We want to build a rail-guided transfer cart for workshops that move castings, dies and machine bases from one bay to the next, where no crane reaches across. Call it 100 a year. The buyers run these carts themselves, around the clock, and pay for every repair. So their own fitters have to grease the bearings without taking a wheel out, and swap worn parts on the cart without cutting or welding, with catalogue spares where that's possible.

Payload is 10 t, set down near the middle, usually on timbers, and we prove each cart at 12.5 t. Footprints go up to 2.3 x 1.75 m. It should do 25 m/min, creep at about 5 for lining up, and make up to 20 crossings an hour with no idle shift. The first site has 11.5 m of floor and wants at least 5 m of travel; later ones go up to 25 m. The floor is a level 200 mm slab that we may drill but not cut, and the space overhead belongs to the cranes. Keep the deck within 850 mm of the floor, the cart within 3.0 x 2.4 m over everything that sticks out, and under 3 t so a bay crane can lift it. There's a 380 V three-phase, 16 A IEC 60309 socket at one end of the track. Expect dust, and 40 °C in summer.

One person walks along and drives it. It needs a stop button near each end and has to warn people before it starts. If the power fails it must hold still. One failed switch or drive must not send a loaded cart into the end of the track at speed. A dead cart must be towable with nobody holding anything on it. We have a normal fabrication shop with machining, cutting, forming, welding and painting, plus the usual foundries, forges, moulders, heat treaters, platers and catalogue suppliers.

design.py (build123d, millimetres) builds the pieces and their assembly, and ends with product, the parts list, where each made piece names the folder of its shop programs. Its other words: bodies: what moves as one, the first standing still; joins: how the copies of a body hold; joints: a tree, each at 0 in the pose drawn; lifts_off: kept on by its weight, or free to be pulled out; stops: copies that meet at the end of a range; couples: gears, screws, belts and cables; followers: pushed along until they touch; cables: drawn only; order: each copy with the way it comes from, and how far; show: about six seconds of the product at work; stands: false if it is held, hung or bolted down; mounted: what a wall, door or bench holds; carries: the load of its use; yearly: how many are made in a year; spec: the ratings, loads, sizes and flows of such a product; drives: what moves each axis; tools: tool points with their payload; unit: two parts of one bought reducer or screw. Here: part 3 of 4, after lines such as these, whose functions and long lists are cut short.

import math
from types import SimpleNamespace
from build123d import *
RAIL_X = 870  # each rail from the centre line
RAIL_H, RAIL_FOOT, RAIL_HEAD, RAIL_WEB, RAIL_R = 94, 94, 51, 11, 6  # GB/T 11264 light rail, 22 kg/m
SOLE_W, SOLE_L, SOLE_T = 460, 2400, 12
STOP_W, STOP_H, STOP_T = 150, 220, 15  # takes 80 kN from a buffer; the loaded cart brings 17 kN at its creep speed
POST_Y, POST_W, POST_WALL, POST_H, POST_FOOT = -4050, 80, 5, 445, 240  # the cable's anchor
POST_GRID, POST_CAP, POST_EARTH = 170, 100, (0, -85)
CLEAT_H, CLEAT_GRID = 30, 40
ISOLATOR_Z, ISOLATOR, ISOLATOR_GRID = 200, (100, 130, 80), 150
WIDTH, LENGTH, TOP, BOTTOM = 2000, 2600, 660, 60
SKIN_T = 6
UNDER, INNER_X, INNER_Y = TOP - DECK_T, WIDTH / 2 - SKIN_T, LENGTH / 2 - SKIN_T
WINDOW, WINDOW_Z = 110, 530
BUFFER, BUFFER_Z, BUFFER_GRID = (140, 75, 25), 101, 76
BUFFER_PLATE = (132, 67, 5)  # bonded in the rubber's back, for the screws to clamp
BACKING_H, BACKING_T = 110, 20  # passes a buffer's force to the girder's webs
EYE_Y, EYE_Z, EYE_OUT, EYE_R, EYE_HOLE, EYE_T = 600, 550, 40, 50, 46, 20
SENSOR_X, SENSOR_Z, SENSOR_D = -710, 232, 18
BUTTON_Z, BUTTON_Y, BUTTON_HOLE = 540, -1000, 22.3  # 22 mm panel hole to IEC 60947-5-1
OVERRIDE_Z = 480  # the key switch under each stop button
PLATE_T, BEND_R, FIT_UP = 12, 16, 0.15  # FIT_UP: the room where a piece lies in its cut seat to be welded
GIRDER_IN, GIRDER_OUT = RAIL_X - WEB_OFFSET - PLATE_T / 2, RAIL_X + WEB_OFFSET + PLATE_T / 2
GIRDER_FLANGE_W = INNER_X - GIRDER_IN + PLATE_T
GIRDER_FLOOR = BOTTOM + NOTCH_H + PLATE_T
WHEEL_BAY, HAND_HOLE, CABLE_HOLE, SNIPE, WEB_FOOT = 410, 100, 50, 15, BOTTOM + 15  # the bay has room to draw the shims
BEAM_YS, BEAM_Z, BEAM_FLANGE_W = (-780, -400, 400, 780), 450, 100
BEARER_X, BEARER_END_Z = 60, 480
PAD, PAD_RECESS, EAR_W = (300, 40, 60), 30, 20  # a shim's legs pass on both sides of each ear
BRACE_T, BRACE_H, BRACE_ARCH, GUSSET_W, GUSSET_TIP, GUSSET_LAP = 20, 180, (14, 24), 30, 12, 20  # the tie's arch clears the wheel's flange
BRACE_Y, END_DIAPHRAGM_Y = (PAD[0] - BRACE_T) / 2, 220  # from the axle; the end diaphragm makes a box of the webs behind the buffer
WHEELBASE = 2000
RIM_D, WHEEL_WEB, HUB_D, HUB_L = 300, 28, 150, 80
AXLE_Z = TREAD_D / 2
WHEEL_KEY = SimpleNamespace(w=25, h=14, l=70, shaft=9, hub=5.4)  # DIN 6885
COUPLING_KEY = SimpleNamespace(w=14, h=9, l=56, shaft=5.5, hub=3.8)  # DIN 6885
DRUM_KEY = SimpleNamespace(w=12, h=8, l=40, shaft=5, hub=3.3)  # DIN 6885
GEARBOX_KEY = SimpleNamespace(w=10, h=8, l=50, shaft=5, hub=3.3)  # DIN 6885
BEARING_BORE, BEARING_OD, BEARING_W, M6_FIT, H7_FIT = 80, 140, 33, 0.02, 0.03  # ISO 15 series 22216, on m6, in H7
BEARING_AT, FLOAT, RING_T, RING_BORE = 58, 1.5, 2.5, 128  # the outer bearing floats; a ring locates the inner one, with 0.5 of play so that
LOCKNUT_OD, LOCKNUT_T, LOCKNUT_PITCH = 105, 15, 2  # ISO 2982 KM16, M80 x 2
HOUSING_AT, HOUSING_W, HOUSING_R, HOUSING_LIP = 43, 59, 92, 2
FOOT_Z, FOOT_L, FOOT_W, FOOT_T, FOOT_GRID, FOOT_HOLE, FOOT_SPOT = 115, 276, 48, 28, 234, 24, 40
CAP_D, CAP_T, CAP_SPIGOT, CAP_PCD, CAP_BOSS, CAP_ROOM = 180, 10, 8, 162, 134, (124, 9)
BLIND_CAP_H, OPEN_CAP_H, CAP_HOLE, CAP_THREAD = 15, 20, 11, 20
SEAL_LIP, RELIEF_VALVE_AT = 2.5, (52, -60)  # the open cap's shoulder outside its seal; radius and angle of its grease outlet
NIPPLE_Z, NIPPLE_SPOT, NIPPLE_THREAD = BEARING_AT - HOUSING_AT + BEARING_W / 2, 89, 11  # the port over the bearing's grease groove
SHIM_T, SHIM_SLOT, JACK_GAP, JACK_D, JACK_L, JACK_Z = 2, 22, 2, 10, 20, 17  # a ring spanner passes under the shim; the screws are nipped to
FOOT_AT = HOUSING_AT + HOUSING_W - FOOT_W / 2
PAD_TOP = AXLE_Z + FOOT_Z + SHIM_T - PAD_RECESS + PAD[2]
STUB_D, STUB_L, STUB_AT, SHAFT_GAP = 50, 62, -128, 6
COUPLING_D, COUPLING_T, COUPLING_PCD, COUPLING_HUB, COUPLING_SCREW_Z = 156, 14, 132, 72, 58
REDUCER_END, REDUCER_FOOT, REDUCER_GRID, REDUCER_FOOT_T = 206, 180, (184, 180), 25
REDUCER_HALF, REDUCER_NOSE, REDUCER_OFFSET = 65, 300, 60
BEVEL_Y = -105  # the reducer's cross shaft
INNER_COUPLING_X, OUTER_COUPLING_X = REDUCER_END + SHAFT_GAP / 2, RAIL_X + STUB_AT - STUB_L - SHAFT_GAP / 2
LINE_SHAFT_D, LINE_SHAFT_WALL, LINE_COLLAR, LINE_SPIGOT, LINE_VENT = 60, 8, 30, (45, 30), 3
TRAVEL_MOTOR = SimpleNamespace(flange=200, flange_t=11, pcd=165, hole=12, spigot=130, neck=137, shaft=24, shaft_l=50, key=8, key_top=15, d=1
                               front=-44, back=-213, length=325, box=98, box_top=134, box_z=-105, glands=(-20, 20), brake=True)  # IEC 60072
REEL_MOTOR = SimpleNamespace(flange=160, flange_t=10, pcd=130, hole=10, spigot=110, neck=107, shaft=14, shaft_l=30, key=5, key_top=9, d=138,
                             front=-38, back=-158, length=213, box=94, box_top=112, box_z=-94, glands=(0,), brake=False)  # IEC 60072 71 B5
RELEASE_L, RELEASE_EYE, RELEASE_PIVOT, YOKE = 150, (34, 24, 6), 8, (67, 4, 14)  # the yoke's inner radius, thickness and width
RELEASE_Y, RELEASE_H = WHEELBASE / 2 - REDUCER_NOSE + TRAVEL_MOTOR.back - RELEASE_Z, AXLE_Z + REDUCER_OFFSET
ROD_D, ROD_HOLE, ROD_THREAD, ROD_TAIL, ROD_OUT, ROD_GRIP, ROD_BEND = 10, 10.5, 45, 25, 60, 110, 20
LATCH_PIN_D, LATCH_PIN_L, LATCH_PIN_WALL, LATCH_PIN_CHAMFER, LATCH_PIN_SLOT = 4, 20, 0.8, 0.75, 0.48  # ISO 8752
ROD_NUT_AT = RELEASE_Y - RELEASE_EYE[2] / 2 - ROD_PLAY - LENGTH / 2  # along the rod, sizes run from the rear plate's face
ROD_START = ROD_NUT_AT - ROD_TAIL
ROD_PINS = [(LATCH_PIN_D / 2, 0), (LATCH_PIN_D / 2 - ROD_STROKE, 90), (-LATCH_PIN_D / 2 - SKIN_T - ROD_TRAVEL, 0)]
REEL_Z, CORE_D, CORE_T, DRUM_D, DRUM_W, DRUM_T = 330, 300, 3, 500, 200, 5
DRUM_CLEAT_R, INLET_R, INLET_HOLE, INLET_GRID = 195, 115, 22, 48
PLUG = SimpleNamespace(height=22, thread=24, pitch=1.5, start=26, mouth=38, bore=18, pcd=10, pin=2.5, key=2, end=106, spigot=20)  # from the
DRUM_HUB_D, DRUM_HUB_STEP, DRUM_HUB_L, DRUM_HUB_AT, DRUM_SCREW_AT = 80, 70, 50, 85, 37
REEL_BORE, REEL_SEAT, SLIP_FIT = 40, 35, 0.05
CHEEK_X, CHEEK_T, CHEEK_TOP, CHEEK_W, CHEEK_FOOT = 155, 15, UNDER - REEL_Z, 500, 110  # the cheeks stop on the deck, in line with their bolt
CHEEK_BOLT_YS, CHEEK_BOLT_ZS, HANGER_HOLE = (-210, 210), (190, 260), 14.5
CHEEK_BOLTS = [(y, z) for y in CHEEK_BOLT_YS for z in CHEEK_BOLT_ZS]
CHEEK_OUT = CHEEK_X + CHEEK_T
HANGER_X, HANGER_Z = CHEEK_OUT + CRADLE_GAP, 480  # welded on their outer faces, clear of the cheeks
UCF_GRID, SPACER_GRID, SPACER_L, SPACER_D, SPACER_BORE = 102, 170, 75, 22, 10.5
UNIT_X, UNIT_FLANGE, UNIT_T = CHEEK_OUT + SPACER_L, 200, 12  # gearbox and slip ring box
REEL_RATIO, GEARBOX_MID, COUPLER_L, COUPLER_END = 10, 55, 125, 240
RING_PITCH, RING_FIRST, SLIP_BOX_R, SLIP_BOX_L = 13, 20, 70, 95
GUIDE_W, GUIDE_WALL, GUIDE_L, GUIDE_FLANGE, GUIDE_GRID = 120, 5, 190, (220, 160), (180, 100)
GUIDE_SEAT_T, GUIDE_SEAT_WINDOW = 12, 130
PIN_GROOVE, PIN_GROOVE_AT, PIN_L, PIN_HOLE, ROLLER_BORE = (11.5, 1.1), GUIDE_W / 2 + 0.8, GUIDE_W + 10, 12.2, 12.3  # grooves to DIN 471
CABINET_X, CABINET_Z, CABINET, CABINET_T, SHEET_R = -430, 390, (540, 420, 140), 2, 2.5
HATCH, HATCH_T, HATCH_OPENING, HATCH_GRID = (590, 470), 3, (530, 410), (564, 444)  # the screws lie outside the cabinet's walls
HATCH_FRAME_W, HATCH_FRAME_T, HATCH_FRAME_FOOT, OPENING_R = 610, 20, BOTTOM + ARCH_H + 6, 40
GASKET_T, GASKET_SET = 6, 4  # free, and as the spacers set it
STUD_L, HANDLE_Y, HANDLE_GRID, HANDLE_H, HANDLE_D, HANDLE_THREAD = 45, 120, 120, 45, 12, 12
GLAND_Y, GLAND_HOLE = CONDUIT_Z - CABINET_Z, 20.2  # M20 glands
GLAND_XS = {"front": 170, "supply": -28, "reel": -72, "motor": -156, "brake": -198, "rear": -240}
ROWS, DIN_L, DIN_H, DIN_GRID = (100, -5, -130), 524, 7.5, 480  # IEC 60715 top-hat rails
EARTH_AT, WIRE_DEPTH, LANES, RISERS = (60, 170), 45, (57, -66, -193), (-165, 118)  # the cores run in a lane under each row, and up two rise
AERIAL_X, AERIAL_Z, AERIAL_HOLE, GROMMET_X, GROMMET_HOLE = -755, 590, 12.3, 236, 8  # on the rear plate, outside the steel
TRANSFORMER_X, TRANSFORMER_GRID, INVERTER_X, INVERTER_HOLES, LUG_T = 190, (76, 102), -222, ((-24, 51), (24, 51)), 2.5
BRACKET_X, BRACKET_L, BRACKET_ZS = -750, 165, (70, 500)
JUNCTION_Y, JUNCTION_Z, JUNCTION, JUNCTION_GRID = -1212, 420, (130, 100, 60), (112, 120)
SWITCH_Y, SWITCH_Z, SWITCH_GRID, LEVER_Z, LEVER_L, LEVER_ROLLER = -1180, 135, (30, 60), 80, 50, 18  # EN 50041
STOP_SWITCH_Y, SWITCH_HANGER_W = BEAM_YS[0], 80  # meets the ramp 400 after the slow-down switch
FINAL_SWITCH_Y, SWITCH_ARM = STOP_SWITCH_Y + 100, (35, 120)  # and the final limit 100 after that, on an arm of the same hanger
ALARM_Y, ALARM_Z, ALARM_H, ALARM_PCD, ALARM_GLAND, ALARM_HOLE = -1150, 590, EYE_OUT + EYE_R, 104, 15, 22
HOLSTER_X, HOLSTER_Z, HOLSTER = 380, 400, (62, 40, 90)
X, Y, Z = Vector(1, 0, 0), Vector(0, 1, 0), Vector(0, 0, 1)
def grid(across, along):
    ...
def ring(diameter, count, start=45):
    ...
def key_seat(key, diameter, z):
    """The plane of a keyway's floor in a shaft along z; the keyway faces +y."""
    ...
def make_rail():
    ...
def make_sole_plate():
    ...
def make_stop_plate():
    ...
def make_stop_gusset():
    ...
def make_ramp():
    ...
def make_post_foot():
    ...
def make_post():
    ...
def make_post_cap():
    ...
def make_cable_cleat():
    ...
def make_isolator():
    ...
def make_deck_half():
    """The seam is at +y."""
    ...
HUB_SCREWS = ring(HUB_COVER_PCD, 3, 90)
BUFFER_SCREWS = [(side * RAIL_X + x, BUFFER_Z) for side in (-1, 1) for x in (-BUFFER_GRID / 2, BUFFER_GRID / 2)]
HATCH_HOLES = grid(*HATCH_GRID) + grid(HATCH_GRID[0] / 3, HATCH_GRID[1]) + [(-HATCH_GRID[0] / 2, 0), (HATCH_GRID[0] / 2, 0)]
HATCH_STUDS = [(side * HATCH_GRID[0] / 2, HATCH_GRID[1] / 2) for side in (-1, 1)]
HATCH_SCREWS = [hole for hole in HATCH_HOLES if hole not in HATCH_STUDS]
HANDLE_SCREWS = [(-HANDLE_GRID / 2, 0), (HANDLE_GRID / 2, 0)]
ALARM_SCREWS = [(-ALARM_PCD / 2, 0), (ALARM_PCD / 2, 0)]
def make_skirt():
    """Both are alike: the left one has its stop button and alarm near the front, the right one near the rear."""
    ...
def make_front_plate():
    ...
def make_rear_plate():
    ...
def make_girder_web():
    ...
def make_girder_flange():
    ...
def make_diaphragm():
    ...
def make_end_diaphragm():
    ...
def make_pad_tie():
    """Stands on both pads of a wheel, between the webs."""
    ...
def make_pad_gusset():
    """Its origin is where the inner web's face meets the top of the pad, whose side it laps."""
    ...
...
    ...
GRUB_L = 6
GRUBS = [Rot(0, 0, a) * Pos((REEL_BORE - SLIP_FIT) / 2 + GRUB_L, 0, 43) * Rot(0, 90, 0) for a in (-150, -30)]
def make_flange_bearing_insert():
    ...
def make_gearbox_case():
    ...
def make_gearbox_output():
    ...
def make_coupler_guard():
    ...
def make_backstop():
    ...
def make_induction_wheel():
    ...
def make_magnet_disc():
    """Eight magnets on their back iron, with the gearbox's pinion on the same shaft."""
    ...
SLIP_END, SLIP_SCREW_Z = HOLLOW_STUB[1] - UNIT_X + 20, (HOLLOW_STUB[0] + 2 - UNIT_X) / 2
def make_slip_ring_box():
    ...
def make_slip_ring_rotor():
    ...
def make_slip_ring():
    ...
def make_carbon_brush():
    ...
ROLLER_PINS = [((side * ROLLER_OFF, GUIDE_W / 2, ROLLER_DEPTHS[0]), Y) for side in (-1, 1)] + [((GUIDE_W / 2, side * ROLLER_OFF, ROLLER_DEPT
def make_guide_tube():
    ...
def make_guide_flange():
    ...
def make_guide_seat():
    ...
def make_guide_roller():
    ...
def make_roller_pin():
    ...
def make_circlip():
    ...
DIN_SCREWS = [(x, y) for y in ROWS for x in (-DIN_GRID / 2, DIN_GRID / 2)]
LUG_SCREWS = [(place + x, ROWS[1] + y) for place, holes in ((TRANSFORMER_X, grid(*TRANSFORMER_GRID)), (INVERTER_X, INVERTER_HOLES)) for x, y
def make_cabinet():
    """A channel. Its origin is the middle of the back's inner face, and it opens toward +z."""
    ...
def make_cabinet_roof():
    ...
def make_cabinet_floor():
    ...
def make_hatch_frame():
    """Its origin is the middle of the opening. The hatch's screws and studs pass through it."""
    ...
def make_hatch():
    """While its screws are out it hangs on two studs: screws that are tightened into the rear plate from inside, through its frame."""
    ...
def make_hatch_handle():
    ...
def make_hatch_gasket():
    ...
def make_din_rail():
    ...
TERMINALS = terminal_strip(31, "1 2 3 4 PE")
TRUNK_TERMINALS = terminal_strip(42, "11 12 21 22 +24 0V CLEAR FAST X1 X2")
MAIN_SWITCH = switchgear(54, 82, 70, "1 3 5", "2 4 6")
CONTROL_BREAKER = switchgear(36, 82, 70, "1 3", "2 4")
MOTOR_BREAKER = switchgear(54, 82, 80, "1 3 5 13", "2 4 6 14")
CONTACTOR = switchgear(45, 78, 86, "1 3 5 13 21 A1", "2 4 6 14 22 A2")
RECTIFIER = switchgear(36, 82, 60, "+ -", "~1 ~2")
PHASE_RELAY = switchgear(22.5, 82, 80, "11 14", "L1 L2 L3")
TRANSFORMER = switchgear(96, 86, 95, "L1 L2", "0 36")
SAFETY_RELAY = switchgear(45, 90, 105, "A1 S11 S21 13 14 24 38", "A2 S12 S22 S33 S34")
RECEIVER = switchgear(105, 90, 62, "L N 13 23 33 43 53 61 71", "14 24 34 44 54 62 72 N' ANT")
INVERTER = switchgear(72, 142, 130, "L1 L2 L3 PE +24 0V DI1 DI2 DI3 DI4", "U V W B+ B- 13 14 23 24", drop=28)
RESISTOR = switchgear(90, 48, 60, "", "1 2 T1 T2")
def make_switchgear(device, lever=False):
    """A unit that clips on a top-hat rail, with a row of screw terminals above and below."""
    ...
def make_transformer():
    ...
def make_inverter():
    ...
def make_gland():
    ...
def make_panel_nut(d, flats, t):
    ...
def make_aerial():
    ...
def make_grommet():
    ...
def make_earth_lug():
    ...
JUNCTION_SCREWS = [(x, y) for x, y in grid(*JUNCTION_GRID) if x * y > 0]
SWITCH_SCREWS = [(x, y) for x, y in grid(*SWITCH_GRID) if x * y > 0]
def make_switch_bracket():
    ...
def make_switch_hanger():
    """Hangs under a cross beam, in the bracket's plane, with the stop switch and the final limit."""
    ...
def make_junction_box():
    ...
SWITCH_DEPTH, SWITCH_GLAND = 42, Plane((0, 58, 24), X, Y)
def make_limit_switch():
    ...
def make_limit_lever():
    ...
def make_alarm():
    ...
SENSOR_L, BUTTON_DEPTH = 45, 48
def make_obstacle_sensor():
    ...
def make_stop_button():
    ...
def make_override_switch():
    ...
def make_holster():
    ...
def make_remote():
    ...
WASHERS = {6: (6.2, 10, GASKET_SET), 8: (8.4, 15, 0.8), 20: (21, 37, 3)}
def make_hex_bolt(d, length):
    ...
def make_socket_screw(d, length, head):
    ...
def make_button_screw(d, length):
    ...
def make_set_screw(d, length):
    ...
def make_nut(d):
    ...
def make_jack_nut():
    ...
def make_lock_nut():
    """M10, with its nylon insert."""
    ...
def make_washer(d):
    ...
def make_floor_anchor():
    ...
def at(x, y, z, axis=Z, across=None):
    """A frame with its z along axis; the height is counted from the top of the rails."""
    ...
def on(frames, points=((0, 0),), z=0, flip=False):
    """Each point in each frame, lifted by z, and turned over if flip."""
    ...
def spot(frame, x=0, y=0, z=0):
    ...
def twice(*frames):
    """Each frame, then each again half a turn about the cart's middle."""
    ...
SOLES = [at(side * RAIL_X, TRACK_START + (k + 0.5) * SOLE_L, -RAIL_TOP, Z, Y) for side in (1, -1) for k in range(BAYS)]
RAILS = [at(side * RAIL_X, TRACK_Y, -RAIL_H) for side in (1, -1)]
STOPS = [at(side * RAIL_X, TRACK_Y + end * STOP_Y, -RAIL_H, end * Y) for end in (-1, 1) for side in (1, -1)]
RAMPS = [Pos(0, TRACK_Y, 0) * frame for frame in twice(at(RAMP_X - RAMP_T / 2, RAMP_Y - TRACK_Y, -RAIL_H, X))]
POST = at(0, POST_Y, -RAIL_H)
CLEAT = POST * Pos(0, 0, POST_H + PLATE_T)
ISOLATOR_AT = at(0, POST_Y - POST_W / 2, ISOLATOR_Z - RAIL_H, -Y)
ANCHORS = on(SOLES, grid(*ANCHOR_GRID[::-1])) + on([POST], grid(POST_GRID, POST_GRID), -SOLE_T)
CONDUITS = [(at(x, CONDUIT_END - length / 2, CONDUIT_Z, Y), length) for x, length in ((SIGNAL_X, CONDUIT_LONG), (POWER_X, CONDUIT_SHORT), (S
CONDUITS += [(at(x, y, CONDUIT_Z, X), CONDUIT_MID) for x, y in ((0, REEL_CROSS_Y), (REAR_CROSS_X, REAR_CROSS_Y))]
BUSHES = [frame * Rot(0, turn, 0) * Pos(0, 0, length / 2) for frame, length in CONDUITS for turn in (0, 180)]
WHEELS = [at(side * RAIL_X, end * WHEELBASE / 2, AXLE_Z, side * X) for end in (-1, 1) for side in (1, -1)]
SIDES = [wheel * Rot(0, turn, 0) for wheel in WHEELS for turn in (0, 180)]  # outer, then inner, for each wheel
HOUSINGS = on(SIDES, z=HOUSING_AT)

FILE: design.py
BEARINGS = [side * Pos(0, 0, BEARING_AT + FLOAT * (1 - k % 2)) for k, side in enumerate(SIDES)]
CAPS = on(HOUSINGS, z=HOUSING_W)
OPEN = (5, 7)  # the driven wheels' inner housings
FEET = [side * Pos(0, FOOT_Z, FOOT_AT) * Rot(90, 0, 0) for side in SIDES]
FOOT_BOLTS = [(-FOOT_GRID / 2, 0), (FOOT_GRID / 2, 0)]
JACKS = [foot * Plane((0, 0, JACK_Z), Y, side * X).location for foot in FEET for side in (-1, 1)]
SHIMS = [foot * Rot(0, 0, turn) * Pos(FOOT_GRID / 2, 0, -SHIM_T) for foot in FEET for turn in (0, 180)]
BRACE_YS = [end * WHEELBASE / 2 + side * BRACE_Y for end in (-1, 1) for side in (-1, 1)]
PORTS = [housing * Plane((0, -NIPPLE_SPOT, NIPPLE_Z), X, -Y).location for housing in HOUSINGS]
NIPPLES = [PORTS[k] if k in OPEN else frame * Pos(0, 0, BLIND_CAP_H) for k, frame in enumerate(CAPS)]
OPEN_CAPS = [CAPS[k] for k in OPEN]
HUB_COVERS = on(WHEELS, z=WIDTH / 2 - RAIL_X)
END_FACES = twice(at(0, -LENGTH / 2, 0, -Y))
BUFFERS = on(END_FACES, [(-RAIL_X, BUFFER_Z), (RAIL_X, BUFFER_Z)])

REDUCER = at(0, WHEELBASE / 2, AXLE_Z)
OUTPUT = at(0, WHEELBASE / 2, AXLE_Z, X)
BEVEL = at(0, WHEELBASE / 2 + BEVEL_Y, AXLE_Z, -Y)
MOTOR = at(0, WHEELBASE / 2 - REDUCER_NOSE, AXLE_Z + REDUCER_OFFSET, Y, -Z)
BRAKE = MOTOR * Pos(0, 0, TRAVEL_MOTOR.back) * Rot(0, 180, 0)
RELEASE = at(0, RELEASE_Y, RELEASE_H)
ROD = at(RELEASE_L, LENGTH / 2, RELEASE_H, Y)
COUPLINGS = [at(side * x, WHEELBASE / 2, AXLE_Z, side * X) for side in (1, -1) for x in (INNER_COUPLING_X, OUTER_COUPLING_X)]
HALVES = [coupling * Rot(0, turn, 0) for coupling in COUPLINGS for turn in (180, 0)]  # from the reducer to the wheel, right then left
RIGID, CROWNED = [HALVES[j] for j in (0, 3, 4, 7)], [HALVES[j] for j in (1, 2, 5, 6)]
LINE_SHAFTS = [at(side * (INNER_COUPLING_X + OUTER_COUPLING_X) / 2, WHEELBASE / 2, AXLE_Z, side * X) for side in (1, -1)]

REEL = at(0, 0, REEL_Z, X)
REEL_SIDES = [REEL, REEL * Rot(0, 180, 0)]  # the gearbox's side, the slip rings' side
INLET_FLANGE = REEL_SIDES[1] * Pos(0, 0, DRUM_W / 2)
DRUM_CLEAT, DRUM_INLET = on([INLET_FLANGE], [(-DRUM_CLEAT_R, 0), (0, -INLET_R)], DRUM_T)
DRUM_PLUG = DRUM_INLET * PLUG_AXIS.location
GEARBOX, SLIP_BOX = on(REEL_SIDES, z=UNIT_X)
GRUB_SCREWS = [unit * grub for unit in on(REEL_SIDES, z=CHEEK_OUT) for grub in GRUBS]
COUPLER = at(UNIT_X + GEARBOX_MID, COUPLER_END, REEL_Z, -Y, -Z)
SLIP_RINGS = [SLIP_BOX * Pos(0, 0, RING_FIRST + k * RING_PITCH) for k in range(4)]
GUIDE = at(0, GUIDE_SEAT_T - INNER_Y, WINDOW_Z, Y)
PINS = [GUIDE * Pos(0, 0, SKIN_T) * Plane(point, Z, way).offset(-GUIDE_W / 2).location for point, way in ROLLER_PINS]
CLIPS = [pin * Rot(0, turn, 0) * Pos(0, 0, PIN_GROOVE_AT + 0.05) for pin in PINS for turn in (0, 180)]

PANEL = at(CABINET_X, INNER_Y - HATCH_FRAME_T - CABINET[2], CABINET_Z, Y)
HATCH_FRAME_AT = PANEL * Pos(0, 0, CABINET[2])
HATCH_AT = at(CABINET_X, LENGTH / 2, CABINET_Z, Y)
EARTH = PANEL * Pos(*EARTH_AT)
EARTHS = [EARTH, POST * Pos(*POST_EARTH)]
GLANDS = on([PANEL], [(x, GLAND_Y) for x in GLAND_XS.values()], -CABINET_T, flip=True)
GROMMET = PANEL * Plane((GROMMET_X, -CABINET[1] / 2 - CABINET_T, WIRE_DEPTH), X, -Y).location
AERIAL = at(AERIAL_X, LENGTH / 2, AERIAL_Z, Y)
HANDLE = HATCH_AT * Pos(0, HANDLE_Y, GASKET_SET + HATCH_T)
BRACKETS = twice(at(BRACKET_X, 0, 0, X))
JUNCTIONS = on(BRACKETS, [(JUNCTION_Y, JUNCTION_Z)])
SWITCHES = [frame for y in (SWITCH_Y, STOP_SWITCH_Y, FINAL_SWITCH_Y) for frame in on(BRACKETS, [(y, SWITCH_Z)])]  # slow-down, front and rear; then stop; then final
LEVERS = on(SWITCHES, [(0, LEVER_Z - SWITCH_Z)], SWITCH_DEPTH)
ALARMS = twice(at(-WIDTH / 2, ALARM_Y, ALARM_Z, -X))
SENSORS = on(END_FACES, [(SENSOR_X, SENSOR_Z)])
BUTTONS = twice(at(-WIDTH / 2, BUTTON_Y, BUTTON_Z, -X))
OVERRIDES = on(BUTTONS, [(0, OVERRIDE_Z - BUTTON_Z)])
HOLSTER_AT = at(HOLSTER_X, LENGTH / 2, HOLSTER_Z, Y)

# The switchgear on the cabinet's rails: kind, place across, row
TRUNKS, POWER_BLOCKS = ("front", "rear"), ("supply", "reel", "motor", "brake")
GEAR = {**{name: (TRUNK_TERMINALS if name in TRUNKS else TERMINALS, x, 0) for name, x in GLAND_XS.items()}, "R1": (RESISTOR, 60, 0),
        "U1": (INVERTER, INVERTER_X, 1), "V1": (RECTIFIER, -128, 1), "Q2": (MOTOR_BREAKER, -75, 1), "Q0": (MAIN_SWITCH, -12, 1),
        "B1": (PHASE_RELAY, 35, 1), "F1": (CONTROL_BREAKER, 72, 1), "T1": (TRANSFORMER, TRANSFORMER_X, 1),
        "K3": (CONTACTOR, -118, 2), "K2": (CONTACTOR, -70, 2), "K1": (CONTACTOR, -22, 2), "K4": (CONTACTOR, 26, 2), "S1": (SAFETY_RELAY, 78, 2), "A1": (RECEIVER, 190, 2)}


def gear(*names):
    return on([PANEL], [(GEAR[name][1], ROWS[GEAR[name][2]]) for name in names])


def each(piece, frames):
    return [frame * piece for frame in frames]


if __name__ == "__main__":
    assembly = Compound(children=[
        *each(make_sole_plate(), SOLES),  # Sole plate
        *each(make_rail(), RAILS),  # Rail
        *each(make_stop_plate(), STOPS),  # Stop plate
        *each(make_stop_gusset(), [stop * Plane((STOP_T / 2, RAIL_H, STOP_T), Z, -X).location for stop in STOPS]),  # Stop gusset
        *each(make_ramp(), RAMPS),  # Ramp
        POST * Pos(0, 0, -SOLE_T) * make_post_foot(),  # Post foot-1
        POST * make_post(),  # Post-1
        POST * Pos(0, 0, POST_H) * make_post_cap(),  # Post cap-1
        *each(make_cable_cleat(), [CLEAT, DRUM_CLEAT]),  # Cable cleat
        *each(make_hex_bolt(6, 40), on([CLEAT], CLEAT_SCREWS, CLEAT_H)),  # Cleat screw
        ISOLATOR_AT * make_isolator(),  # Isolator-1
        *each(make_floor_anchor(), ANCHORS),  # Floor anchor
        *each(make_nut(16), on(ANCHORS, z=SOLE_T)),  # Anchor nut
        *each(make_deck_half(), twice(at(INNER_X / 2, 0, UNDER, Z, Y))),  # Deck half
        *each(make_girder_web(), twice(at(GIRDER_IN, 0, 0, X), at(GIRDER_OUT - PLATE_T, 0, 0, X))),  # Girder web
        *each(make_girder_flange(), twice(at(INNER_X - GIRDER_FLANGE_W / 2, 0, 0, Z, Y))),  # Girder flange
        *each(make_diaphragm(), twice(*[at(RAIL_X, y + PLATE_T / 2, GIRDER_FLOOR, -Y) for y in BEAM_YS])),  # Diaphragm
        *each(make_end_diaphragm(), twice(*[at(RAIL_X, end * (WHEELBASE / 2 + END_DIAPHRAGM_Y) + PLATE_T / 2, WEB_FOOT, -Y) for end in (-1, 1)])),  # End diaphragm
        *each(make_pad_tie(), twice(*[at(RAIL_X, y + BRACE_T / 2, PAD_TOP, -Y) for y in BRACE_YS])),  # Pad tie
        *each(make_pad_gusset(), twice(*[at(GIRDER_IN, y - BRACE_T / 2, PAD_TOP, Y) for y in BRACE_YS])),  # Pad gusset
        *each(make_outrigger(), twice(*[at((INNER_X + GIRDER_OUT) / 2, y + PLATE_T / 2, GIRDER_FLOOR, -Y) for y in BEAM_YS])),  # Outrigger
        *each(make_lifting_eye(), twice(*[at(GIRDER_OUT, y + EYE_T / 2, EYE_Z, -Y) for y in (-EYE_Y, EYE_Y)])),  # Lifting eye
        *each(make_beam_web(), [at(0, y + PLATE_T / 2, 0, -Y) for y in BEAM_YS]),  # Beam web
        *each(make_beam_flange(), [at(0, y, BEAM_Z - PLATE_T / 2) for y in BEAM_YS]),  # Beam flange
        *each(make_bearer(), [at(x - PLATE_T / 2, 0, 0, X) for x in (-BEARER_X, BEARER_X)]),  # Bearer
        REDUCER * Pos(0, 0, REDUCER_FOOT) * make_reducer_base(),  # Reducer base-1
        *each(make_reel_hanger(), [at(x, 0, 0, X) for x in (HANGER_X, -HANGER_X - PLATE_T)]),  # Reel hanger

        *each(make_housing_pad(), on(FEET, z=PAD_RECESS - SHIM_T)),  # Housing pad
        *each(make_housing_shim(), SHIMS),  # Housing shim
        *each(make_hex_bolt(JACK_D, JACK_L), on(JACKS, z=FOOT_L / 2 + JACK_L)),  # Jack screw
        *each(make_jack_nut(), on(JACKS, z=PAD[0] / 2)),  # Jack nut
        CONDUITS[0][0] * make_long_conduit(),  # Long conduit-1
        *each(make_conduit(), [frame for frame, _ in CONDUITS[2:]]),  # Conduit
        CONDUITS[1][0] * make_short_conduit(),  # Short conduit-1
        *each(make_conduit_bush(), BUSHES),  # Conduit bush
        *each(make_skirt(), twice(at(INNER_X, 0, 0, X))),  # Skirt
        at(0, -INNER_Y, 0, -Y) * make_front_plate(),  # Front plate-1
        at(0, INNER_Y, 0, Y) * make_rear_plate(),  # Rear plate-1
        *each(make_towing_eye(), twice(at(0, -LENGTH / 2, UNDER, Z, -Y))),  # Towing eye
        *each(make_switch_bracket(), on(BRACKETS, z=-SKIN_T)),  # Switch bracket
        *each(make_switch_hanger(), on(BRACKETS, z=-SKIN_T)),  # Switch hanger
        ROD * make_latch_plate(),  # Latch plate-1
        HOLSTER_AT * make_holster(),  # Holster-1
        GUIDE * Pos(0, 0, -GUIDE_SEAT_T) * make_guide_seat(),  # Guide seat-1
        *each(make_buffer(), BUFFERS),  # Buffer
        *each(make_buffer_plate(), BUFFERS),  # Buffer plate
        *each(make_buffer_backing(), on(BUFFERS, z=-SKIN_T - BACKING_T)),  # Buffer backing
        *each(make_button_screw(10, 25), on(END_FACES, BUFFER_SCREWS, BUFFER_PLATE[2])),  # Buffer screw
        *each(make_hub_cover(), HUB_COVERS),  # Hub cover
        *each(make_button_screw(6, 12), on(HUB_COVERS, HUB_SCREWS, SKIN_T)),  # Cover screw
        *each(make_wheel(), WHEELS),  # Wheel
        *each(make_idle_shaft(), WHEELS[:2]),  # Idle shaft
        *each(make_driven_shaft(), WHEELS[2:]),  # Driven shaft
        *each(make_key(WHEEL_KEY), [wheel * key_seat(*SHAFT_KEYS[0]).location for wheel in WHEELS]),  # Wheel key
        *each(make_wheel_spacer(), on(WHEELS, z=HUB_L / 2)),  # Wheel spacer
        *each(make_bearing_housing(), HOUSINGS),  # Bearing housing
        *each(make_wheel_seal(), on(HOUSINGS, z=HOUSING_LIP)),  # Wheel seal
        *each(make_grease_nipple(), NIPPLES),  # Grease nipple
        *each(make_drain_plug(), [port for k, port in enumerate(PORTS) if k not in OPEN]),  # Drain plug
        *each(make_bearing_inner_ring(), BEARINGS),  # Bearing inner ring
        *each(make_bearing_outer_ring(), BEARINGS),  # Bearing outer ring
        *each(make_locknut(), on(BEARINGS, z=BEARING_W)),  # Locknut
        *each(make_locating_ring(), on(BEARINGS[1::2], z=BEARING_W)),  # Locating ring
        *each(make_blind_cap(), [frame for k, frame in enumerate(CAPS) if k not in OPEN]),  # Blind cap
        *each(make_open_cap(), OPEN_CAPS),  # Open cap
        *each(make_cap_seal(), on(OPEN_CAPS, z=OPEN_CAP_H - SEAL_LIP, flip=True)),  # Cap seal
        *each(make_relief_valve(), on(OPEN_CAPS, RELIEF_PORT, OPEN_CAP_H)),  # Relief valve
        *each(make_hex_bolt(10, 25), on(CAPS, ring(CAP_PCD, 4), CAP_T)),  # Cap screw
        *each(make_washer(20), on(FEET, FOOT_BOLTS, FOOT_T)),  # Housing washer
        *each(make_hex_bolt(20, 55), on(FEET, FOOT_BOLTS, FOOT_T + WASHERS[20][2])),  # Housing bolt
        REDUCER * make_reducer_case(),  # Reducer case-1
        OUTPUT * make_reducer_output(),  # Reducer output-1
        OUTPUT * Pos(BEVEL_Y, 0, 0) * make_reducer_cross_shaft(),  # Reducer cross shaft-1
        BEVEL * make_reducer_bevel_shaft(),  # Reducer bevel shaft-1
        MOTOR * make_reducer_input(),  # Reducer input-1
        *each(make_hex_bolt(16, 45), on([REDUCER], grid(*REDUCER_GRID), REDUCER_FOOT - REDUCER_FOOT_T, flip=True)),  # Reducer bolt
        MOTOR * motor_housing(TRAVEL_MOTOR),  # Motor housing-1
        MOTOR * motor_stator(TRAVEL_MOTOR),  # Motor stator-1
        MOTOR * motor_rotor(TRAVEL_MOTOR),  # Motor rotor-1
        MOTOR * motor_cowl(TRAVEL_MOTOR),  # Motor cowl-1
        BRAKE * make_brake_magnet(),  # Brake magnet-1
        BRAKE * make_brake_disc(),  # Brake disc-1
        RELEASE * make_release_lever(),  # Release lever-1
        ROD * make_release_rod(),  # Release rod-1
        *each(make_latch_pin(), on([ROD * rod_pin(*pin) for pin in ROD_PINS], z=LATCH_PIN_L / 2)),  # Latch pin
        *each(make_lock_nut(), on([ROD], z=ROD_NUT_AT, flip=True)),  # Release nut
        *each(make_hex_bolt(10, 25), on([MOTOR], ring(TRAVEL_MOTOR.pcd, 4), -TRAVEL_MOTOR.flange_t, flip=True)),  # Motor screw
        *each(make_line_shaft(), LINE_SHAFTS),  # Line shaft
        *each(make_line_stub(), [half * Pos(0, 0, SHAFT_GAP / 2 + STUB_L + LINE_COLLAR) * Rot(0, 180, 0) for half in CROWNED]),  # Line stub
        *each(make_coupling_flange(), RIGID),  # Coupling flange
        *each(make_coupling_hub(), CROWNED),  # Coupling hub
        *each(make_coupling_sleeve(), CROWNED),  # Coupling sleeve
        *each(make_key(COUPLING_KEY), [half * key_seat(COUPLING_KEY, STUB_D, (SHAFT_GAP + STUB_L) / 2).location for half in RIGID + CROWNED]),  # Coupling key
        *each(make_set_screw(8, 10), [half * Plane((0, -(STUB_D + M6_FIT) / 2 - 10, COUPLING_SCREW_Z), X, -Y).location for half in RIGID + CROWNED]),  # Coupling screw
        *each(make_hex_bolt(10, 45), on(COUPLINGS, ring(COUPLING_PCD, 4), -COUPLING_T, flip=True)),  # Coupling bolt
        *each(make_lock_nut(), on(COUPLINGS, ring(COUPLING_PCD, 4), COUPLING_T)),  # Coupling nut
        REEL * make_drum_core(),  # Drum core-1
        REEL * Pos(0, 0, DRUM_W / 2) * make_drum_flange(),  # Drum flange-1
        INLET_FLANGE * make_inlet_flange(),  # Inlet flange-1
        *each(make_drum_hub(), on(REEL_SIDES, z=DRUM_HUB_AT)),  # Drum hub
        INLET_FLANGE * make_edge_trim(),  # Edge trim-1
        *each(make_hex_bolt(6, CLEAT_H + DRUM_T), on([DRUM_CLEAT], CLEAT_SCREWS, CLEAT_H)),  # Drum cleat screw
        DRUM_INLET * make_drum_inlet(),  # Drum inlet-1
        *each(make_socket_screw(5, 10, 8.5), on([DRUM_INLET], INLET_SCREWS, 4)),  # Inlet screw
        DRUM_PLUG * make_drum_plug(),  # Drum plug-1
        REEL * make_cable_coil(),  # Cable coil-1
        REEL_SIDES[0] * make_drive_stub(),  # Drive stub-1
        REEL_SIDES[1] * make_hollow_stub(),  # Hollow stub-1
        *each(make_key(DRUM_KEY), [side * key_seat(*REEL_KEYS[0]).location for side in REEL_SIDES]),  # Drum key
        REEL * key_seat(*REEL_KEYS[1]).location * make_key(GEARBOX_KEY),  # Gearbox key-1
        *each(make_set_screw(8, 16), [side * Plane((0, -(REEL_BORE - SLIP_FIT) / 2 - 16, DRUM_HUB_AT + DRUM_SCREW_AT), X, -Y).location for side in REEL_SIDES]),  # Hub screw
        *each(make_reel_cheek(), on(REEL_SIDES, z=CHEEK_X)),  # Reel cheek
        *each(make_tie_rod(), on([REEL], TIE_HOLES)),  # Tie rod
        *each(make_hex_bolt(12, 30), on(REEL_SIDES, TIE_HOLES, CHEEK_OUT)),  # Tie screw
        *each(make_cradle_shim(), on(REEL_SIDES, [(y, CHEEK_BOLT_ZS[0]) for y in CHEEK_BOLT_YS], CHEEK_OUT)),  # Cradle shim
        *each(make_hex_bolt(12, 30), on(REEL_SIDES, CHEEK_BOLTS, HANGER_X + PLATE_T)),  # Cradle bolt
        *each(make_flange_bearing_housing(), on(REEL_SIDES, z=CHEEK_OUT)),  # Reel bearing
        *each(make_flange_bearing_insert(), on(REEL_SIDES, z=CHEEK_OUT)),  # Reel bearing insert
        *each(make_set_screw(8, GRUB_L), GRUB_SCREWS),  # Grub screw
        *each(make_hex_bolt(14, 30), on(REEL_SIDES, grid(UCF_GRID, UCF_GRID), CHEEK_OUT + 16)),  # Reel bearing bolt
        *each(make_reel_spacer(), on(REEL_SIDES, grid(SPACER_GRID, SPACER_GRID), CHEEK_OUT)),  # Reel spacer
        *each(make_hex_bolt(10, 100), on([GEARBOX, SLIP_BOX], grid(SPACER_GRID, SPACER_GRID), UNIT_T)),  # Spacer bolt
        GEARBOX * make_gearbox_case(),  # Reel gearbox case-1
        GEARBOX * make_gearbox_output(),  # Reel gearbox output-1
        COUPLER * make_coupler_guard(),  # Coupler guard-1
        COUPLER * make_backstop(),  # Backstop-1
        COUPLER * make_induction_wheel(),  # Induction wheel-1
        COUPLER * make_magnet_disc(),  # Magnet disc-1
        COUPLER * motor_housing(REEL_MOTOR),  # Reel motor housing-1
        COUPLER * motor_stator(REEL_MOTOR),  # Reel motor stator-1
        COUPLER * motor_rotor(REEL_MOTOR),  # Reel motor rotor-1
        COUPLER * motor_cowl(REEL_MOTOR),  # Reel motor cowl-1
        *each(make_hex_bolt(8, 20), on([COUPLER], ring(REEL_MOTOR.pcd, 4), -REEL_MOTOR.flange_t, flip=True)),  # Reel motor screw
        SLIP_BOX * make_slip_ring_box(),  # Slip ring box-1
        SLIP_BOX * make_slip_ring_rotor(),  # Slip ring rotor-1
        *each(make_slip_ring(), SLIP_RINGS),  # Slip ring
        *each(make_carbon_brush(), SLIP_RINGS),  # Carbon brush
        SLIP_BOX * Plane((0, -(REEL_SEAT - SLIP_FIT) / 2 - 10, SLIP_SCREW_Z), X, -Y).location * make_set_screw(8, 10),  # Rotor screw-1
        GUIDE * make_guide_flange(),  # Guide flange-1
        GUIDE * Pos(0, 0, SKIN_T) * make_guide_tube(),  # Guide tube-1
        *each(make_hex_bolt(8, 16), on([GUIDE], grid(*GUIDE_GRID), SKIN_T)),  # Guide screw
        *each(make_guide_roller(), PINS),  # Guide roller
        *each(make_roller_pin(), PINS),  # Roller pin
        *each(make_circlip(), CLIPS),  # Circlip
        HATCH_FRAME_AT * make_hatch_frame(),  # Hatch frame-1
        PANEL * make_cabinet(),  # Cabinet-1
        PANEL * Plane((0, CABINET[1] / 2 + CABINET_T, 0), X, -Y).location * make_cabinet_roof(),  # Cabinet roof-1
        PANEL * Plane((0, -CABINET[1] / 2, 0), X, -Y).location * make_cabinet_floor(),  # Cabinet floor-1
        *each(make_din_rail(), on([PANEL], [(0, y) for y in ROWS])),  # Top-hat rail
        *each(make_socket_screw(5, 10, 8.5), on([PANEL], DIN_SCREWS, 1) + on([PANEL], LUG_SCREWS, LUG_T)),  # Rail screw
        *each(make_nut(5), on([PANEL], DIN_SCREWS + LUG_SCREWS, -CABINET_T, flip=True)),  # Rail nut
        *each(make_switchgear(TERMINALS), gear(*POWER_BLOCKS)),  # Terminal block
        *each(make_switchgear(TRUNK_TERMINALS), gear(*TRUNKS)),  # Trunk terminal block
        *each(make_inverter(), gear("U1")),  # Inverter
        *each(make_switchgear(RESISTOR), gear("R1")),  # Braking resistor
        *each(make_switchgear(PHASE_RELAY), gear("B1")),  # Phase relay
        *each(make_switchgear(MAIN_SWITCH, lever=True), gear("Q0")),  # Main switch
        *each(make_switchgear(CONTROL_BREAKER, lever=True), gear("F1")),  # Control breaker
        *each(make_switchgear(MOTOR_BREAKER, lever=True), gear("Q2")),  # Motor breaker
        *each(make_switchgear(CONTACTOR), gear("K1", "K2", "K3", "K4")),  # Contactor
        *each(make_transformer(), gear("T1")),  # Transformer
        *each(make_switchgear(RECTIFIER), gear("V1")),  # Brake rectifier
        *each(make_switchgear(SAFETY_RELAY), gear("S1")),  # Safety relay
        *each(make_switchgear(RECEIVER), gear("A1")),  # Radio receiver
        EARTH * Pos(0, 0, -CABINET_T) * Rot(0, 180, 0) * make_hex_bolt(8, 16),  # Earth screw-1
        *each(make_earth_lug(), EARTHS),  # Earth lug
        *each(make_washer(8), on(EARTHS, z=1)),  # Earth washer
        EARTHS[1] * Pos(0, 0, 1 + WASHERS[8][2]) * make_hex_bolt(8, 12),  # Post earth screw-1
        EARTH * Pos(0, 0, 1 + WASHERS[8][2]) * make_nut(8),  # Earth nut-1
        *each(make_gland(), GLANDS + on(REEL_SIDES[1:], z=DRUM_HUB_AT, flip=True)),  # Gland
        *each(make_panel_nut(20, 26, 6), on(GLANDS, z=-CABINET_T, flip=True)),  # Gland nut
        AERIAL * make_aerial(),  # Aerial-1
        AERIAL * Pos(0, 0, -SKIN_T) * Rot(0, 180, 0) * make_panel_nut(12, 15, 2.5),  # Aerial nut-1
        GROMMET * make_grommet(),  # Grommet-1
        *each(make_socket_screw(6, STUD_L, 10), on([HATCH_FRAME_AT], HATCH_STUDS, flip=True)),  # Hatch stud
        *each(make_washer(6), on([HATCH_AT], HATCH_HOLES)),  # Hatch spacer
        HATCH_AT * make_hatch_gasket(),  # Hatch gasket-1
        HATCH_AT * Pos(0, 0, GASKET_SET) * make_hatch(),  # Hatch-1
        HANDLE * make_hatch_handle(),  # Hatch handle-1
        *each(make_button_screw(6, 12), on([HANDLE], HANDLE_SCREWS, -HATCH_T, flip=True)),  # Handle screw
        *each(make_button_screw(6, 16), on([HATCH_AT], HATCH_SCREWS, GASKET_SET + HATCH_T)),  # Hatch screw
        *each(make_nut(6), on([HATCH_AT], HATCH_STUDS, GASKET_SET + HATCH_T)),  # Hatch nut
        *each(make_junction_box(), JUNCTIONS),  # Junction box
        *each(make_limit_switch(), SWITCHES),  # Limit switch
        *each(make_limit_lever(), LEVERS),  # Limit lever
        *each(make_socket_screw(5, 30, 8.5), on(SWITCHES, SWITCH_SCREWS, 24)),  # Switch screw
        *each(make_alarm(), ALARMS),  # Alarm
        *each(make_socket_screw(5, 10, 8.5), on(JUNCTIONS, JUNCTION_SCREWS, 4) + on(ALARMS, ALARM_SCREWS, 4) + on([ISOLATOR_AT], [(0, -ISOLATOR_GRID / 2), (0, ISOLATOR_GRID / 2)], 4)),  # Box screw
        *each(make_obstacle_sensor(), SENSORS),  # Obstacle sensor
        *each(make_panel_nut(SENSOR_D, 24, 4), on(SENSORS, z=-SKIN_T, flip=True)),  # Sensor nut
        *each(make_stop_button(), BUTTONS),  # Stop button
        *each(make_override_switch(), OVERRIDES),  # Override switch
        *each(make_panel_nut(22, 26, 2.5), on(BUTTONS + OVERRIDES, z=-SKIN_T, flip=True)),  # Button nut
        HOLSTER_AT * Pos(0, HOLSTER[2] / 2, 0) * make_remote(),  # Remote-1
    ])


# What the pieces are

S235, ORANGE, GALVANISED = "mild steel S235", "#f56a0a paint", "#9aa39d paint"


def made(material, finish, *names):
    return {name: {"folder": name.lower().replace(" ", "_"), "material": material, "finish": finish} for name in names}


def bought(name, material, finish, grams, threads=()):
    return {"bought": name, "material": material, "finish": finish, "grams": grams, **({"threads": list(threads)} if threads else {})}


def thread(male, d, pitch, start, end):
    return {"male": male, "d": d, "pitch": pitch, "from": list(start), "to": list(end)}


def along_z(male, d, pitch, start, end, points=((0, 0),)):
    return [thread(male, d, pitch, (x, y, start), (x, y, end)) for x, y in points]


BEARING = "spherical roller bearing 22216 E W33, 80 x 140 x 33, 243 kN"
REDUCER_UNIT = "helical-bevel gearbox reducer size 77, 63.75 to 1, 1550 N m, two output ends 50"
BRAKE_MOTOR = "IEC brake motor 90L B5, 1.5 kW, 1420 rpm, 380 V, 3.7 A, with 16 N m spring brake, hand release and its monitoring switch"
GEAR_COUPLING = "flex-rigid gear coupling for floating shafts, bore 50, 1400 N m"
COUPLING_THREAD = thread(False, 8, 1.25, (0, -COUPLING_HUB / 2, COUPLING_SCREW_Z), (0, -STUB_D / 2, COUPLING_SCREW_Z))
REEL_BEARING = "four-bolt flange ball bearing unit, size 208, shaft 40, 29.6 kN"
REEL_DRIVE = "cable reel bevel gearbox 10 to 1, with 1.8 N m magnetic coupler and backstop"
SMALL_MOTOR = "three-phase flange motor with cable gland, frame 71 B5, 0.37 kW, 1370 rpm, 380 V, 1.1 A"
COLLECTOR = "slip ring collector, 3 poles and earth, 500 V 25 A"
LIMIT = "roller lever limit switch EN 50041, spring return, 2 NC with positive opening, 240 V 3 A"

PIECES = {
    **made(S235, "#6c7274 paint", "Sole plate"),
    **made("structural steel S355", GALVANISED, "Stop plate", "Stop gusset"),
    **made(S235, GALVANISED, "Ramp", "Post foot", "Post", "Post cap"),
    **made(S235, "#5e6266 paint", "Deck half"),
    **made(S235, ORANGE, "Girder web", "Girder flange", "Diaphragm", "End diaphragm", "Pad tie", "Pad gusset", "Outrigger", "Latch plate", "Beam web",
           "Beam flange", "Bearer", "Reducer base", "Reel hanger", "Housing pad", "Long conduit", "Conduit",
           "Short conduit", "Skirt", "Front plate", "Rear plate", "Towing eye", "Switch bracket", "Switch hanger", "Guide seat", "Holster", "Hub cover", "Hatch"),
    **made("structural steel S355", ORANGE, "Lifting eye", "Buffer backing"),
    **made("rubber NR", "#e0454f rubber", "Buffer"),
    **made("alloy steel 42CrMo4", "steel", "Wheel"),
    **made("steel C45", "steel", "Idle shaft", "Driven shaft", "Drive stub", "Hollow stub", "Wheel spacer"),
    **made("structural steel S355", "#2b2e31 paint", "Line shaft", "Line stub"),
    **made(S235, "zinc steel", "Release rod"),
    **made("ductile iron", "#2b2e31 paint", "Bearing housing"),
    **made(S235, "#2b2e31 paint", "Blind cap", "Open cap"),
    **made(S235, "steel", "Locating ring", "Buffer plate"),
    **made(S235, "#2f6f9f paint", "Drum core", "Drum flange", "Inlet flange", "Drum hub", "Reel cheek"),
    **made("free-cutting steel 11SMnPb30", "zinc steel", "Tie rod", "Reel spacer", "Roller pin"),
    **made(S235, "#70767f paint", "Guide tube", "Guide flange"),
    **made("acetal (POM)", "#8b939c plastic", "Guide roller"),
    **made("steel DC01", "light grey paint", "Cabinet", "Cabinet roof", "Cabinet floor"),
    **made("galvanised steel DX51D", "zinc steel", "Housing shim", "Cradle shim"),
    **made("foam", "black rubber", "Hatch gasket"),  # closed-cell EPDM, self-adhesive on the rear plate's side
    **made(S235, ORANGE, "Hatch frame"),
    "Rail": bought("light rail 22 kg/m, GB/T 11264, grade 55Q, 9470 long", "steel C45", GALVANISED, 211000),
    "Floor anchor": bought("bonded floor anchor M16, 55 above the concrete", "steel", "zinc steel", 86, along_z(True, 16, 2, 0, 55)),
    "Cable cleat": bought("two-bolt cable cleat, grips 9 to 14 mm", "pa6", "black plastic", 75),
    "Isolator": bought("mains inlet IEC 60309 with isolator switch and fuses, 3 poles and earth, 400 V 16 A, IP44", "pc", "light grey plastic", 620),
    "Wheel key": bought("parallel key DIN6885 A 25 x 14 x 70, steel C45", "steel C45", "bright steel", 177),
    "Coupling key": bought("parallel key DIN6885 A 14 x 9 x 56, steel C45", "steel C45", "bright steel", 52),
    "Drum key": bought("parallel key DIN6885 A 12 x 8 x 40, steel C45", "steel C45", "bright steel", 28),
    "Gearbox key": bought("parallel key DIN6885 A 10 x 8 x 50, steel C45", "steel C45", "bright steel", 30),
    "Wheel seal": bought("rotary shaft seal 100 x 120 x 12, type A, nbr", "rubber NBR", "black rubber", 90),
    "Cap seal": bought("rotary shaft seal 60 x 80 x 8, type A, nbr", "rubber NBR", "black rubber", 38),
    "Grease nipple": bought("straight cone-headed grease nipple M8x1", "steel", "zinc steel", 4.4, along_z(True, 8, 1, -5.5, 0)),
    "Drain plug": bought("taper screw plug DIN906 M8x1, steel, hexagon socket 4", S235, "blackened steel", 2.5, along_z(True, 8, 1, 0, -8)),
    "Relief valve": bought("grease relief valve M8x1, opens at 0.2 bar", "steel", "zinc steel", 6, along_z(True, 8, 1, -6, 0)),
    "Bearing inner ring": bought(BEARING, "bearing steel 100Cr6", "bright steel", 1400),
    "Bearing outer ring": bought(BEARING, "bearing steel 100Cr6", "bright steel", 700),
    "Locknut": bought("self-locking slotted bearing nut KM16, M80x2", "steel", "blackened steel", 400, along_z(False, BEARING_BORE, LOCKNUT_PITCH, 0, LOCKNUT_T)),
    "Reducer case": bought(REDUCER_UNIT, "cast iron", "#2f6f9f paint", 40000,
                           [thread(False, 10, 1.5, (x, -REDUCER_NOSE, REDUCER_OFFSET + z), (x, 16 - REDUCER_NOSE, REDUCER_OFFSET + z)) for x, z in ring(TRAVEL_MOTOR.pcd, 4)]),
    "Reducer output": bought(REDUCER_UNIT, "case-hardening steel 16MnCr5", "steel", 14500),
    "Reducer cross shaft": bought(REDUCER_UNIT, "case-hardening steel 16MnCr5", "steel", 2400),
    "Reducer bevel shaft": bought(REDUCER_UNIT, "case-hardening steel 16MnCr5", "steel", 1800),
    "Reducer input": bought(REDUCER_UNIT, "case-hardening steel 16MnCr5", "steel", 830),
    "Motor housing": bought(BRAKE_MOTOR, "aluminium", "#2f6f9f paint", 4500),
    "Motor stator": bought(BRAKE_MOTOR, "electrical steel and copper", "copper", 6500),
    "Motor rotor": bought(BRAKE_MOTOR, "steel C45", "steel", 4800),
    "Motor cowl": bought(BRAKE_MOTOR, "mild steel", "#2f6f9f paint", 650),
    "Brake magnet": bought(BRAKE_MOTOR, "mild steel", "zinc steel", 3100),
    "Release lever": bought(BRAKE_MOTOR, "mild steel", "zinc steel", 200),
    "Brake disc": bought(BRAKE_MOTOR, "steel hub, aluminium disc with linings", "black", 255),
    "Latch pin": bought("slotted spring pin ISO 8752 4 x 20, heavy duty, 11.24 kN", "spring steel", "oiled spring steel", 1.172),
    "Coupling hub": bought(GEAR_COUPLING, "steel C45", "steel", 1350, [COUPLING_THREAD]),
    "Coupling flange": bought(GEAR_COUPLING, "steel C45", "blackened steel", 2600, [COUPLING_THREAD]),
    "Coupling sleeve": bought(GEAR_COUPLING, "steel C45", "blackened steel", 2100),

    "Cable coil": bought("reeling cable 4G1.5 with aramid strain core, rated pull 1000 N, 10.2 to 11.6 across, 450/750 V, 37 m", "copper and aramid in TPU rubber", "black rubber", 5600),
    "Drum inlet": bought("angled panel inlet, circular, keyed, 3 poles and earth, 400 V 16 A, IP67", "pa6", "black plastic", 45,
                         [thread(True, PLUG.thread, PLUG.pitch, (-PLUG.mouth, 0, PLUG.height), (4 - PLUG.start, 0, PLUG.height))]),
    "Drum plug": bought("cable connector, circular, keyed, screw terminals, 3 poles and earth, 400 V 16 A, IP67, cable 10 to 12", "pa6", "black plastic", 55,
                        along_z(False, PLUG.thread, PLUG.pitch, PLUG.start, PLUG.mouth)),
    "Reel bearing": bought(REEL_BEARING, "cast iron", "green paint", 1620),
    "Reel bearing insert": bought(REEL_BEARING, "bearing steel 100Cr6", "bright steel", 280,
                                  [thread(False, 8, 1.25, grub.position, (grub * Pos(0, 0, -GRUB_L)).position) for grub in GRUBS]),
    "Reel gearbox case": bought(REEL_DRIVE, "cast iron", "#e2601c paint", 8500),
    "Reel gearbox output": bought(REEL_DRIVE, "case-hardening steel 16MnCr5", "steel", 2600),
    "Coupler guard": bought(REEL_DRIVE, "aluminium", "#e2601c paint", 1200, along_z(False, 8, 1.25, 0, 14, ring(REEL_MOTOR.pcd, 4))),
    "Backstop": bought(REEL_DRIVE, "bearing steel 100Cr6", "bright steel", 230),
    "Induction wheel": bought(REEL_DRIVE, "steel", "zinc steel", 1750),
    "Magnet disc": bought(REEL_DRIVE, "steel", "#1f8f8f paint", 1500),
    "Reel motor housing": bought(SMALL_MOTOR, "aluminium", "#e2601c paint", 2100),
    "Reel motor stator": bought(SMALL_MOTOR, "electrical steel and copper", "copper", 2500),
    "Reel motor rotor": bought(SMALL_MOTOR, "steel C45", "steel", 1600),
    "Reel motor cowl": bought(SMALL_MOTOR, "mild steel", "#e2601c paint", 180),
    "Slip ring box": bought(COLLECTOR, "aluminium", "#2f6f9f paint", 1600),
    "Slip ring rotor": bought(COLLECTOR, "bakelite", "brown plastic", 240, [thread(False, 8, 1.25, (0, -28, SLIP_SCREW_Z), (0, -REEL_SEAT / 2, SLIP_SCREW_Z))]),
    "Slip ring": bought(COLLECTOR, "brass", "brass", 90),
    "Carbon brush": bought(COLLECTOR, "graphite", "black", 15),
    "Circlip": bought("shaft circlip DIN 471 12 x 1, groove 11.5 x 1.1", "spring steel", "blackened spring steel", 0.5) | {"flexible": True},
    "Top-hat rail": bought("top-hat rail 35 x 7.5, IEC 60715, 524 long", "galvanised steel DX51D", "zinc steel", 185),
    "Terminal block": bought("terminal block, 5 poles, 4 mm2, 800 V 32 A, rail clip", "pa6", "grey plastic", 55),
    "Main switch": bought("main switch and circuit breaker, 3 poles, C10, 400 V, rail clip", "pa6", "white plastic", 340),
    "Control breaker": bought("circuit breaker, 2 poles, C2, 400 V, rail clip", "pa6", "white plastic", 220),
    "Trunk terminal block": bought("terminal block, 10 poles, 1.5 mm2, 500 V 17 A, rail clip", "pa6", "grey plastic", 60),
    "Inverter": bought("frequency inverter 380 V, 1.5 kW, 4.2 A, 150% for 60 s, with braking chopper, 4 inputs, 2 relays and 24 V 150 mA out, rail clip and screw feet", "pc", "dark grey plastic", 1100),
    "Braking resistor": bought("braking resistor 400 ohm, 60 W, with thermostat 150 C, 1 NC, in a touch-safe aluminium case, rail clip", "aluminium", "aluminium", 300),
    "Phase relay": bought("phase sequence and phase loss relay, 3 x 380 V, 1 contact 5 A, rail clip", "pa6", "white plastic", 110),
    "Motor breaker": bought("motor protection breaker, 3 poles, adjustable 1 to 1.6 A, 400 V, with auxiliary contact 1 NO, rail clip", "pa6", "dark grey plastic", 330),
    "Contactor": bought("contactor 3 poles, AC-3 9 A 400 V, with 1 NO and 1 NC mirror contact, coil 36 V, rail clip", "pa6", "light grey plastic", 330),
    "Transformer": bought("control transformer 380 V to 36 V, 100 VA, fused, rail clip and screw feet", "pa6", "blue plastic", 2100),
    "Brake rectifier": bought("brake rectifier 380 V AC to 170 V DC, 1 A, rail clip", "pa6", "black plastic", 90),
    "Safety relay": bought("safety relay, two channels with cross-fault detection and monitored reset, 36 V, 2 outputs 6 A and 1 delayed by 2 s, rail clip", "pa6", "yellow plastic", 190),
    "Radio receiver": bought("radio remote receiver 433 MHz, 36 V, 5 relay outputs and 2 stop relays, rail clip", "pa6", "yellow plastic", 420),
    "Hatch spacer": bought("steel round spacer M6 x 4, plain, outside 10", "steel", "zinc steel", 1.5),
    "Hatch handle": bought("bow handle, 12 round, 120 between centres, tapped M6", "aluminium", "black", 55, along_z(False, 6, 1, 0, HANDLE_THREAD, HANDLE_SCREWS)),
    "Grommet": bought("rubber grommet for an 8 mm hole, 8 x 5, 2 mm panel", "rubber", "black rubber", 0.4) | {"flexible": True},
    "Earth lug": bought("crimp ring terminal M8, earth", "copper", "tin", 2),
    "Earth washer": bought("serrated lock washer DIN 6798 A 8.4", "spring steel", "zinc steel", 0.7),
    "Edge trim": bought("push-on rubber edge trim for 5 mm sheet, 165 long", "rubber EPDM", "black rubber", 4),
    "Conduit bush": bought("push-in rubber end bush for 40 x 2 conduit", "rubber EPDM", "black rubber", 5),
    "Gland": bought("cable gland M20 x 1.5, cable 6 to 13 mm, nylon", "pa6", "light grey plastic", 13, along_z(True, 20, 1.5, 0, -9)),
    "Gland nut": bought("gland lock nut M20x1.5", "pa6", "light grey plastic", 2, along_z(False, 20, 1.5, 0, 6)),
    "Aerial": bought("stub aerial 433 MHz, M12x1 panel mount", "pa6", "black plastic", 35, along_z(True, 12, 1, 0, -10)),
    "Aerial nut": bought("hex lock nut M12x1, 15 across flats, 2.5 high", "brass", "nickel", 2, along_z(False, 12, 1, 0, 2.5)),
    "Junction box": bought("junction box 130 x 100 x 60 with terminals and eight glands, IP65", "pc", "light grey plastic", 380),
    "Limit switch": bought(LIMIT, "zinc", "blue paint", 260),
    "Limit lever": bought(LIMIT, "steel", "zinc steel", 50),
    "Alarm": bought("sounder with flashing LED beacon, 36 V 6 W", "pc", "red plastic", 420),
    "Obstacle sensor": bought("photoelectric obstacle switch M18x1, 0.5 to 3 m, 24 V DC 25 mA, PNP output 100 mA, on while the way is clear", "brass", "black plastic", 70, along_z(True, SENSOR_D, 1, 0, -SENSOR_L)),
    "Sensor nut": bought("sensor lock nut M18x1", "brass", "nickel", 8, along_z(False, SENSOR_D, 1, 0, 4)),
    "Stop button": bought("latching emergency stop switch, 40 mm mushroom, for 1 to 6 mm panels, 2 NC, 240 V 3 A", "pa6", "red plastic", 60, along_z(True, 22, 1.5, 0, -16)),
    "Override switch": bought("panel key switch 22 mm, 2 positions, spring return, 2 NO, 240 V 3 A", "pa6", "black plastic", 65, along_z(True, 22, 1.5, 0, -16)),
    "Button nut": bought("panel lock nut M22x1.5", "pa6", "grey plastic", 2, along_z(False, 22, 1.5, 0, 2.5)),
    "Remote": bought("hand radio transmitter 433 MHz, six two-step keys and stop, with its own cells", "pa6", "dark grey plastic", 260),
    **{name: {"bought": size} for name, size in {
        "Cleat screw": "ISO4017 M6x40", "Anchor nut": "ISO4032 M16", "Guide screw": "ISO4017 M8x16", "Earth screw": "ISO4017 M8x16",
        "Earth nut": "ISO4032 M8", "Post earth screw": "ISO4017 M8x12", "Buffer screw": "ISO7380 M10x25",
        "Cover screw": "ISO7380 M6x12", "Cap screw": "ISO4017 M10x25", "Housing washer": "ISO7089 M20", "Housing bolt": "ISO4017 M20x55", "Reducer bolt": "ISO4017 M16x45",
        "Motor screw": "ISO4017 M10x25", "Coupling screw": "ISO4026 M8x10", "Coupling bolt": "ISO4017 M10x45",
        "Coupling nut": "ISO7040 M10", "Hub screw": "ISO4026 M8x16", "Tie screw": "ISO4017 M12x30",
        "Cradle bolt": "ISO4017 M12x30", "Reel bearing bolt": "ISO4017 M14x30", "Spacer bolt": "ISO4017 M10x100",
        "Reel motor screw": "ISO4017 M8x20", "Rotor screw": "ISO4026 M8x10", "Grub screw": "ISO4026 M8x6",
        "Rail screw": "ISO4762 M5x10", "Rail nut": "ISO4032 M5", "Jack screw": "ISO4017 M10x20", "Jack nut": "ISO4035 M10", "Handle screw": "ISO7380 M6x12",
        "Hatch screw": "ISO7380 M6x16", "Hatch stud": "ISO4762 M6x45", "Hatch nut": "ISO4032 M6", "Switch screw": "ISO4762 M5x30", "Box screw": "ISO4762 M5x10",
        "Release nut": "ISO7040 M10", "Drum cleat screw": "ISO4017 M6x35", "Inlet screw": "ISO4762 M5x10"}.items()},
}
PIECES["Release rod"]["threads"] = along_z(True, ROD_D, 1.5, ROD_START, ROD_START + ROD_THREAD)


# Order of assembly


def n(piece, *numbers):
    return [f"{piece}-{k}" for k in numbers or (1,)]


def run(piece, count, group=0):
    """The copies of one group, where each group has count of them."""
    return n(piece, *range(group * count + 1, (group + 1) * count + 1))


def put(copies, way=None, travel=None):
    return {"put": copies, **({"from": [round(v, 6) for v in way], "travel": travel} if way else {})}


def lead(copies, *moves):
    """Brought in by several straight moves, which are listed from the place outward."""
    return {"put": copies, "path": [[round(v, 6) for v in move] for move in moves]}


def flange_bolts(piece, group, frame, way, across, *then):
    """Four on a bolt circle, two from each side: they leave along way, then sideways past the flange."""
    sides = [spot(frame, x, y).dot(across) > spot(frame).dot(across) for x, y in ring(1, 4)]
    return [lead([copy for copy, s in zip(run(piece, 4, group), sides) if s == side], way, across if side else -across, *then) for side in (True, False)]


def aside(name, steps):
    return {"group": name, "steps": steps}


def out(frame):
    return Plane(frame).z_dir


def singly(piece, frames, travel, first=1):
    """Each copy comes in along its own axis."""
    return [put(n(piece, first + k), out(frame), travel) for k, frame in enumerate(frames)]


FRAME_STEPS = [
    put(n("Deck half")), put(n("Deck half", 2), -X, 100),
    put(n("Girder web", 1, 3), -Z, 700), put(run("Diaphragm", 8) + run("End diaphragm", 4), -Z, 700), put(run("Pad tie", 8), -Z, 700), put(n("Girder web", 2, 4), -Z, 700),
    put(run("Beam web", 4), -Z, 700), put(run("Bearer", 2), -Z, 700), put(run("Reel hanger", 2), -Z, 700),
    put(n("Long conduit") + n("Conduit") + n("Short conduit"), Y, 2200), lead(n("Conduit", 2), 487 * X, -700 * Z), lead(n("Conduit", 3), 220 * X, -700 * Z),
    put(run("Beam flange", 4), -Z, 700), put(n("Reducer base"), -Z, 700),
    put(run("Housing pad", 8), -Z, 700), put(run("Pad gusset", 4), -X, 60), put(run("Pad gusset", 4, 1), X, 60),
    put(run("Outrigger", 8), -Z, 700), put(run("Lifting eye", 4), -Z, 700), put(run("Girder flange", 2), -Z, 700),
    put(run("Buffer backing", 4), -Z, 300),
    put(n("Skirt"), X, 200), put(n("Skirt", 2), -X, 200), put(n("Front plate"), -Y, 200), put(n("Rear plate"), Y, 200), put(n("Hatch frame"), -Z, 600),
    put(n("Towing eye"), -Y, 100), put(n("Towing eye", 2), Y, 100),
    aside("cabinet", [put(n("Cabinet")), put(n("Cabinet roof"), Z, 50), put(n("Cabinet floor"), -Z, 50)]), put(["@cabinet"], -Z, 600),
    put(run("Switch bracket", 2) + run("Switch hanger", 2), -Z, 600), put(n("Holster") + n("Latch plate"), Y, 100), put(n("Guide seat"), -Z, 600),
]


def blind(side):
    """That housing's number among those with a blind cap."""
    return side + 1 - sum(side > m for m in OPEN)
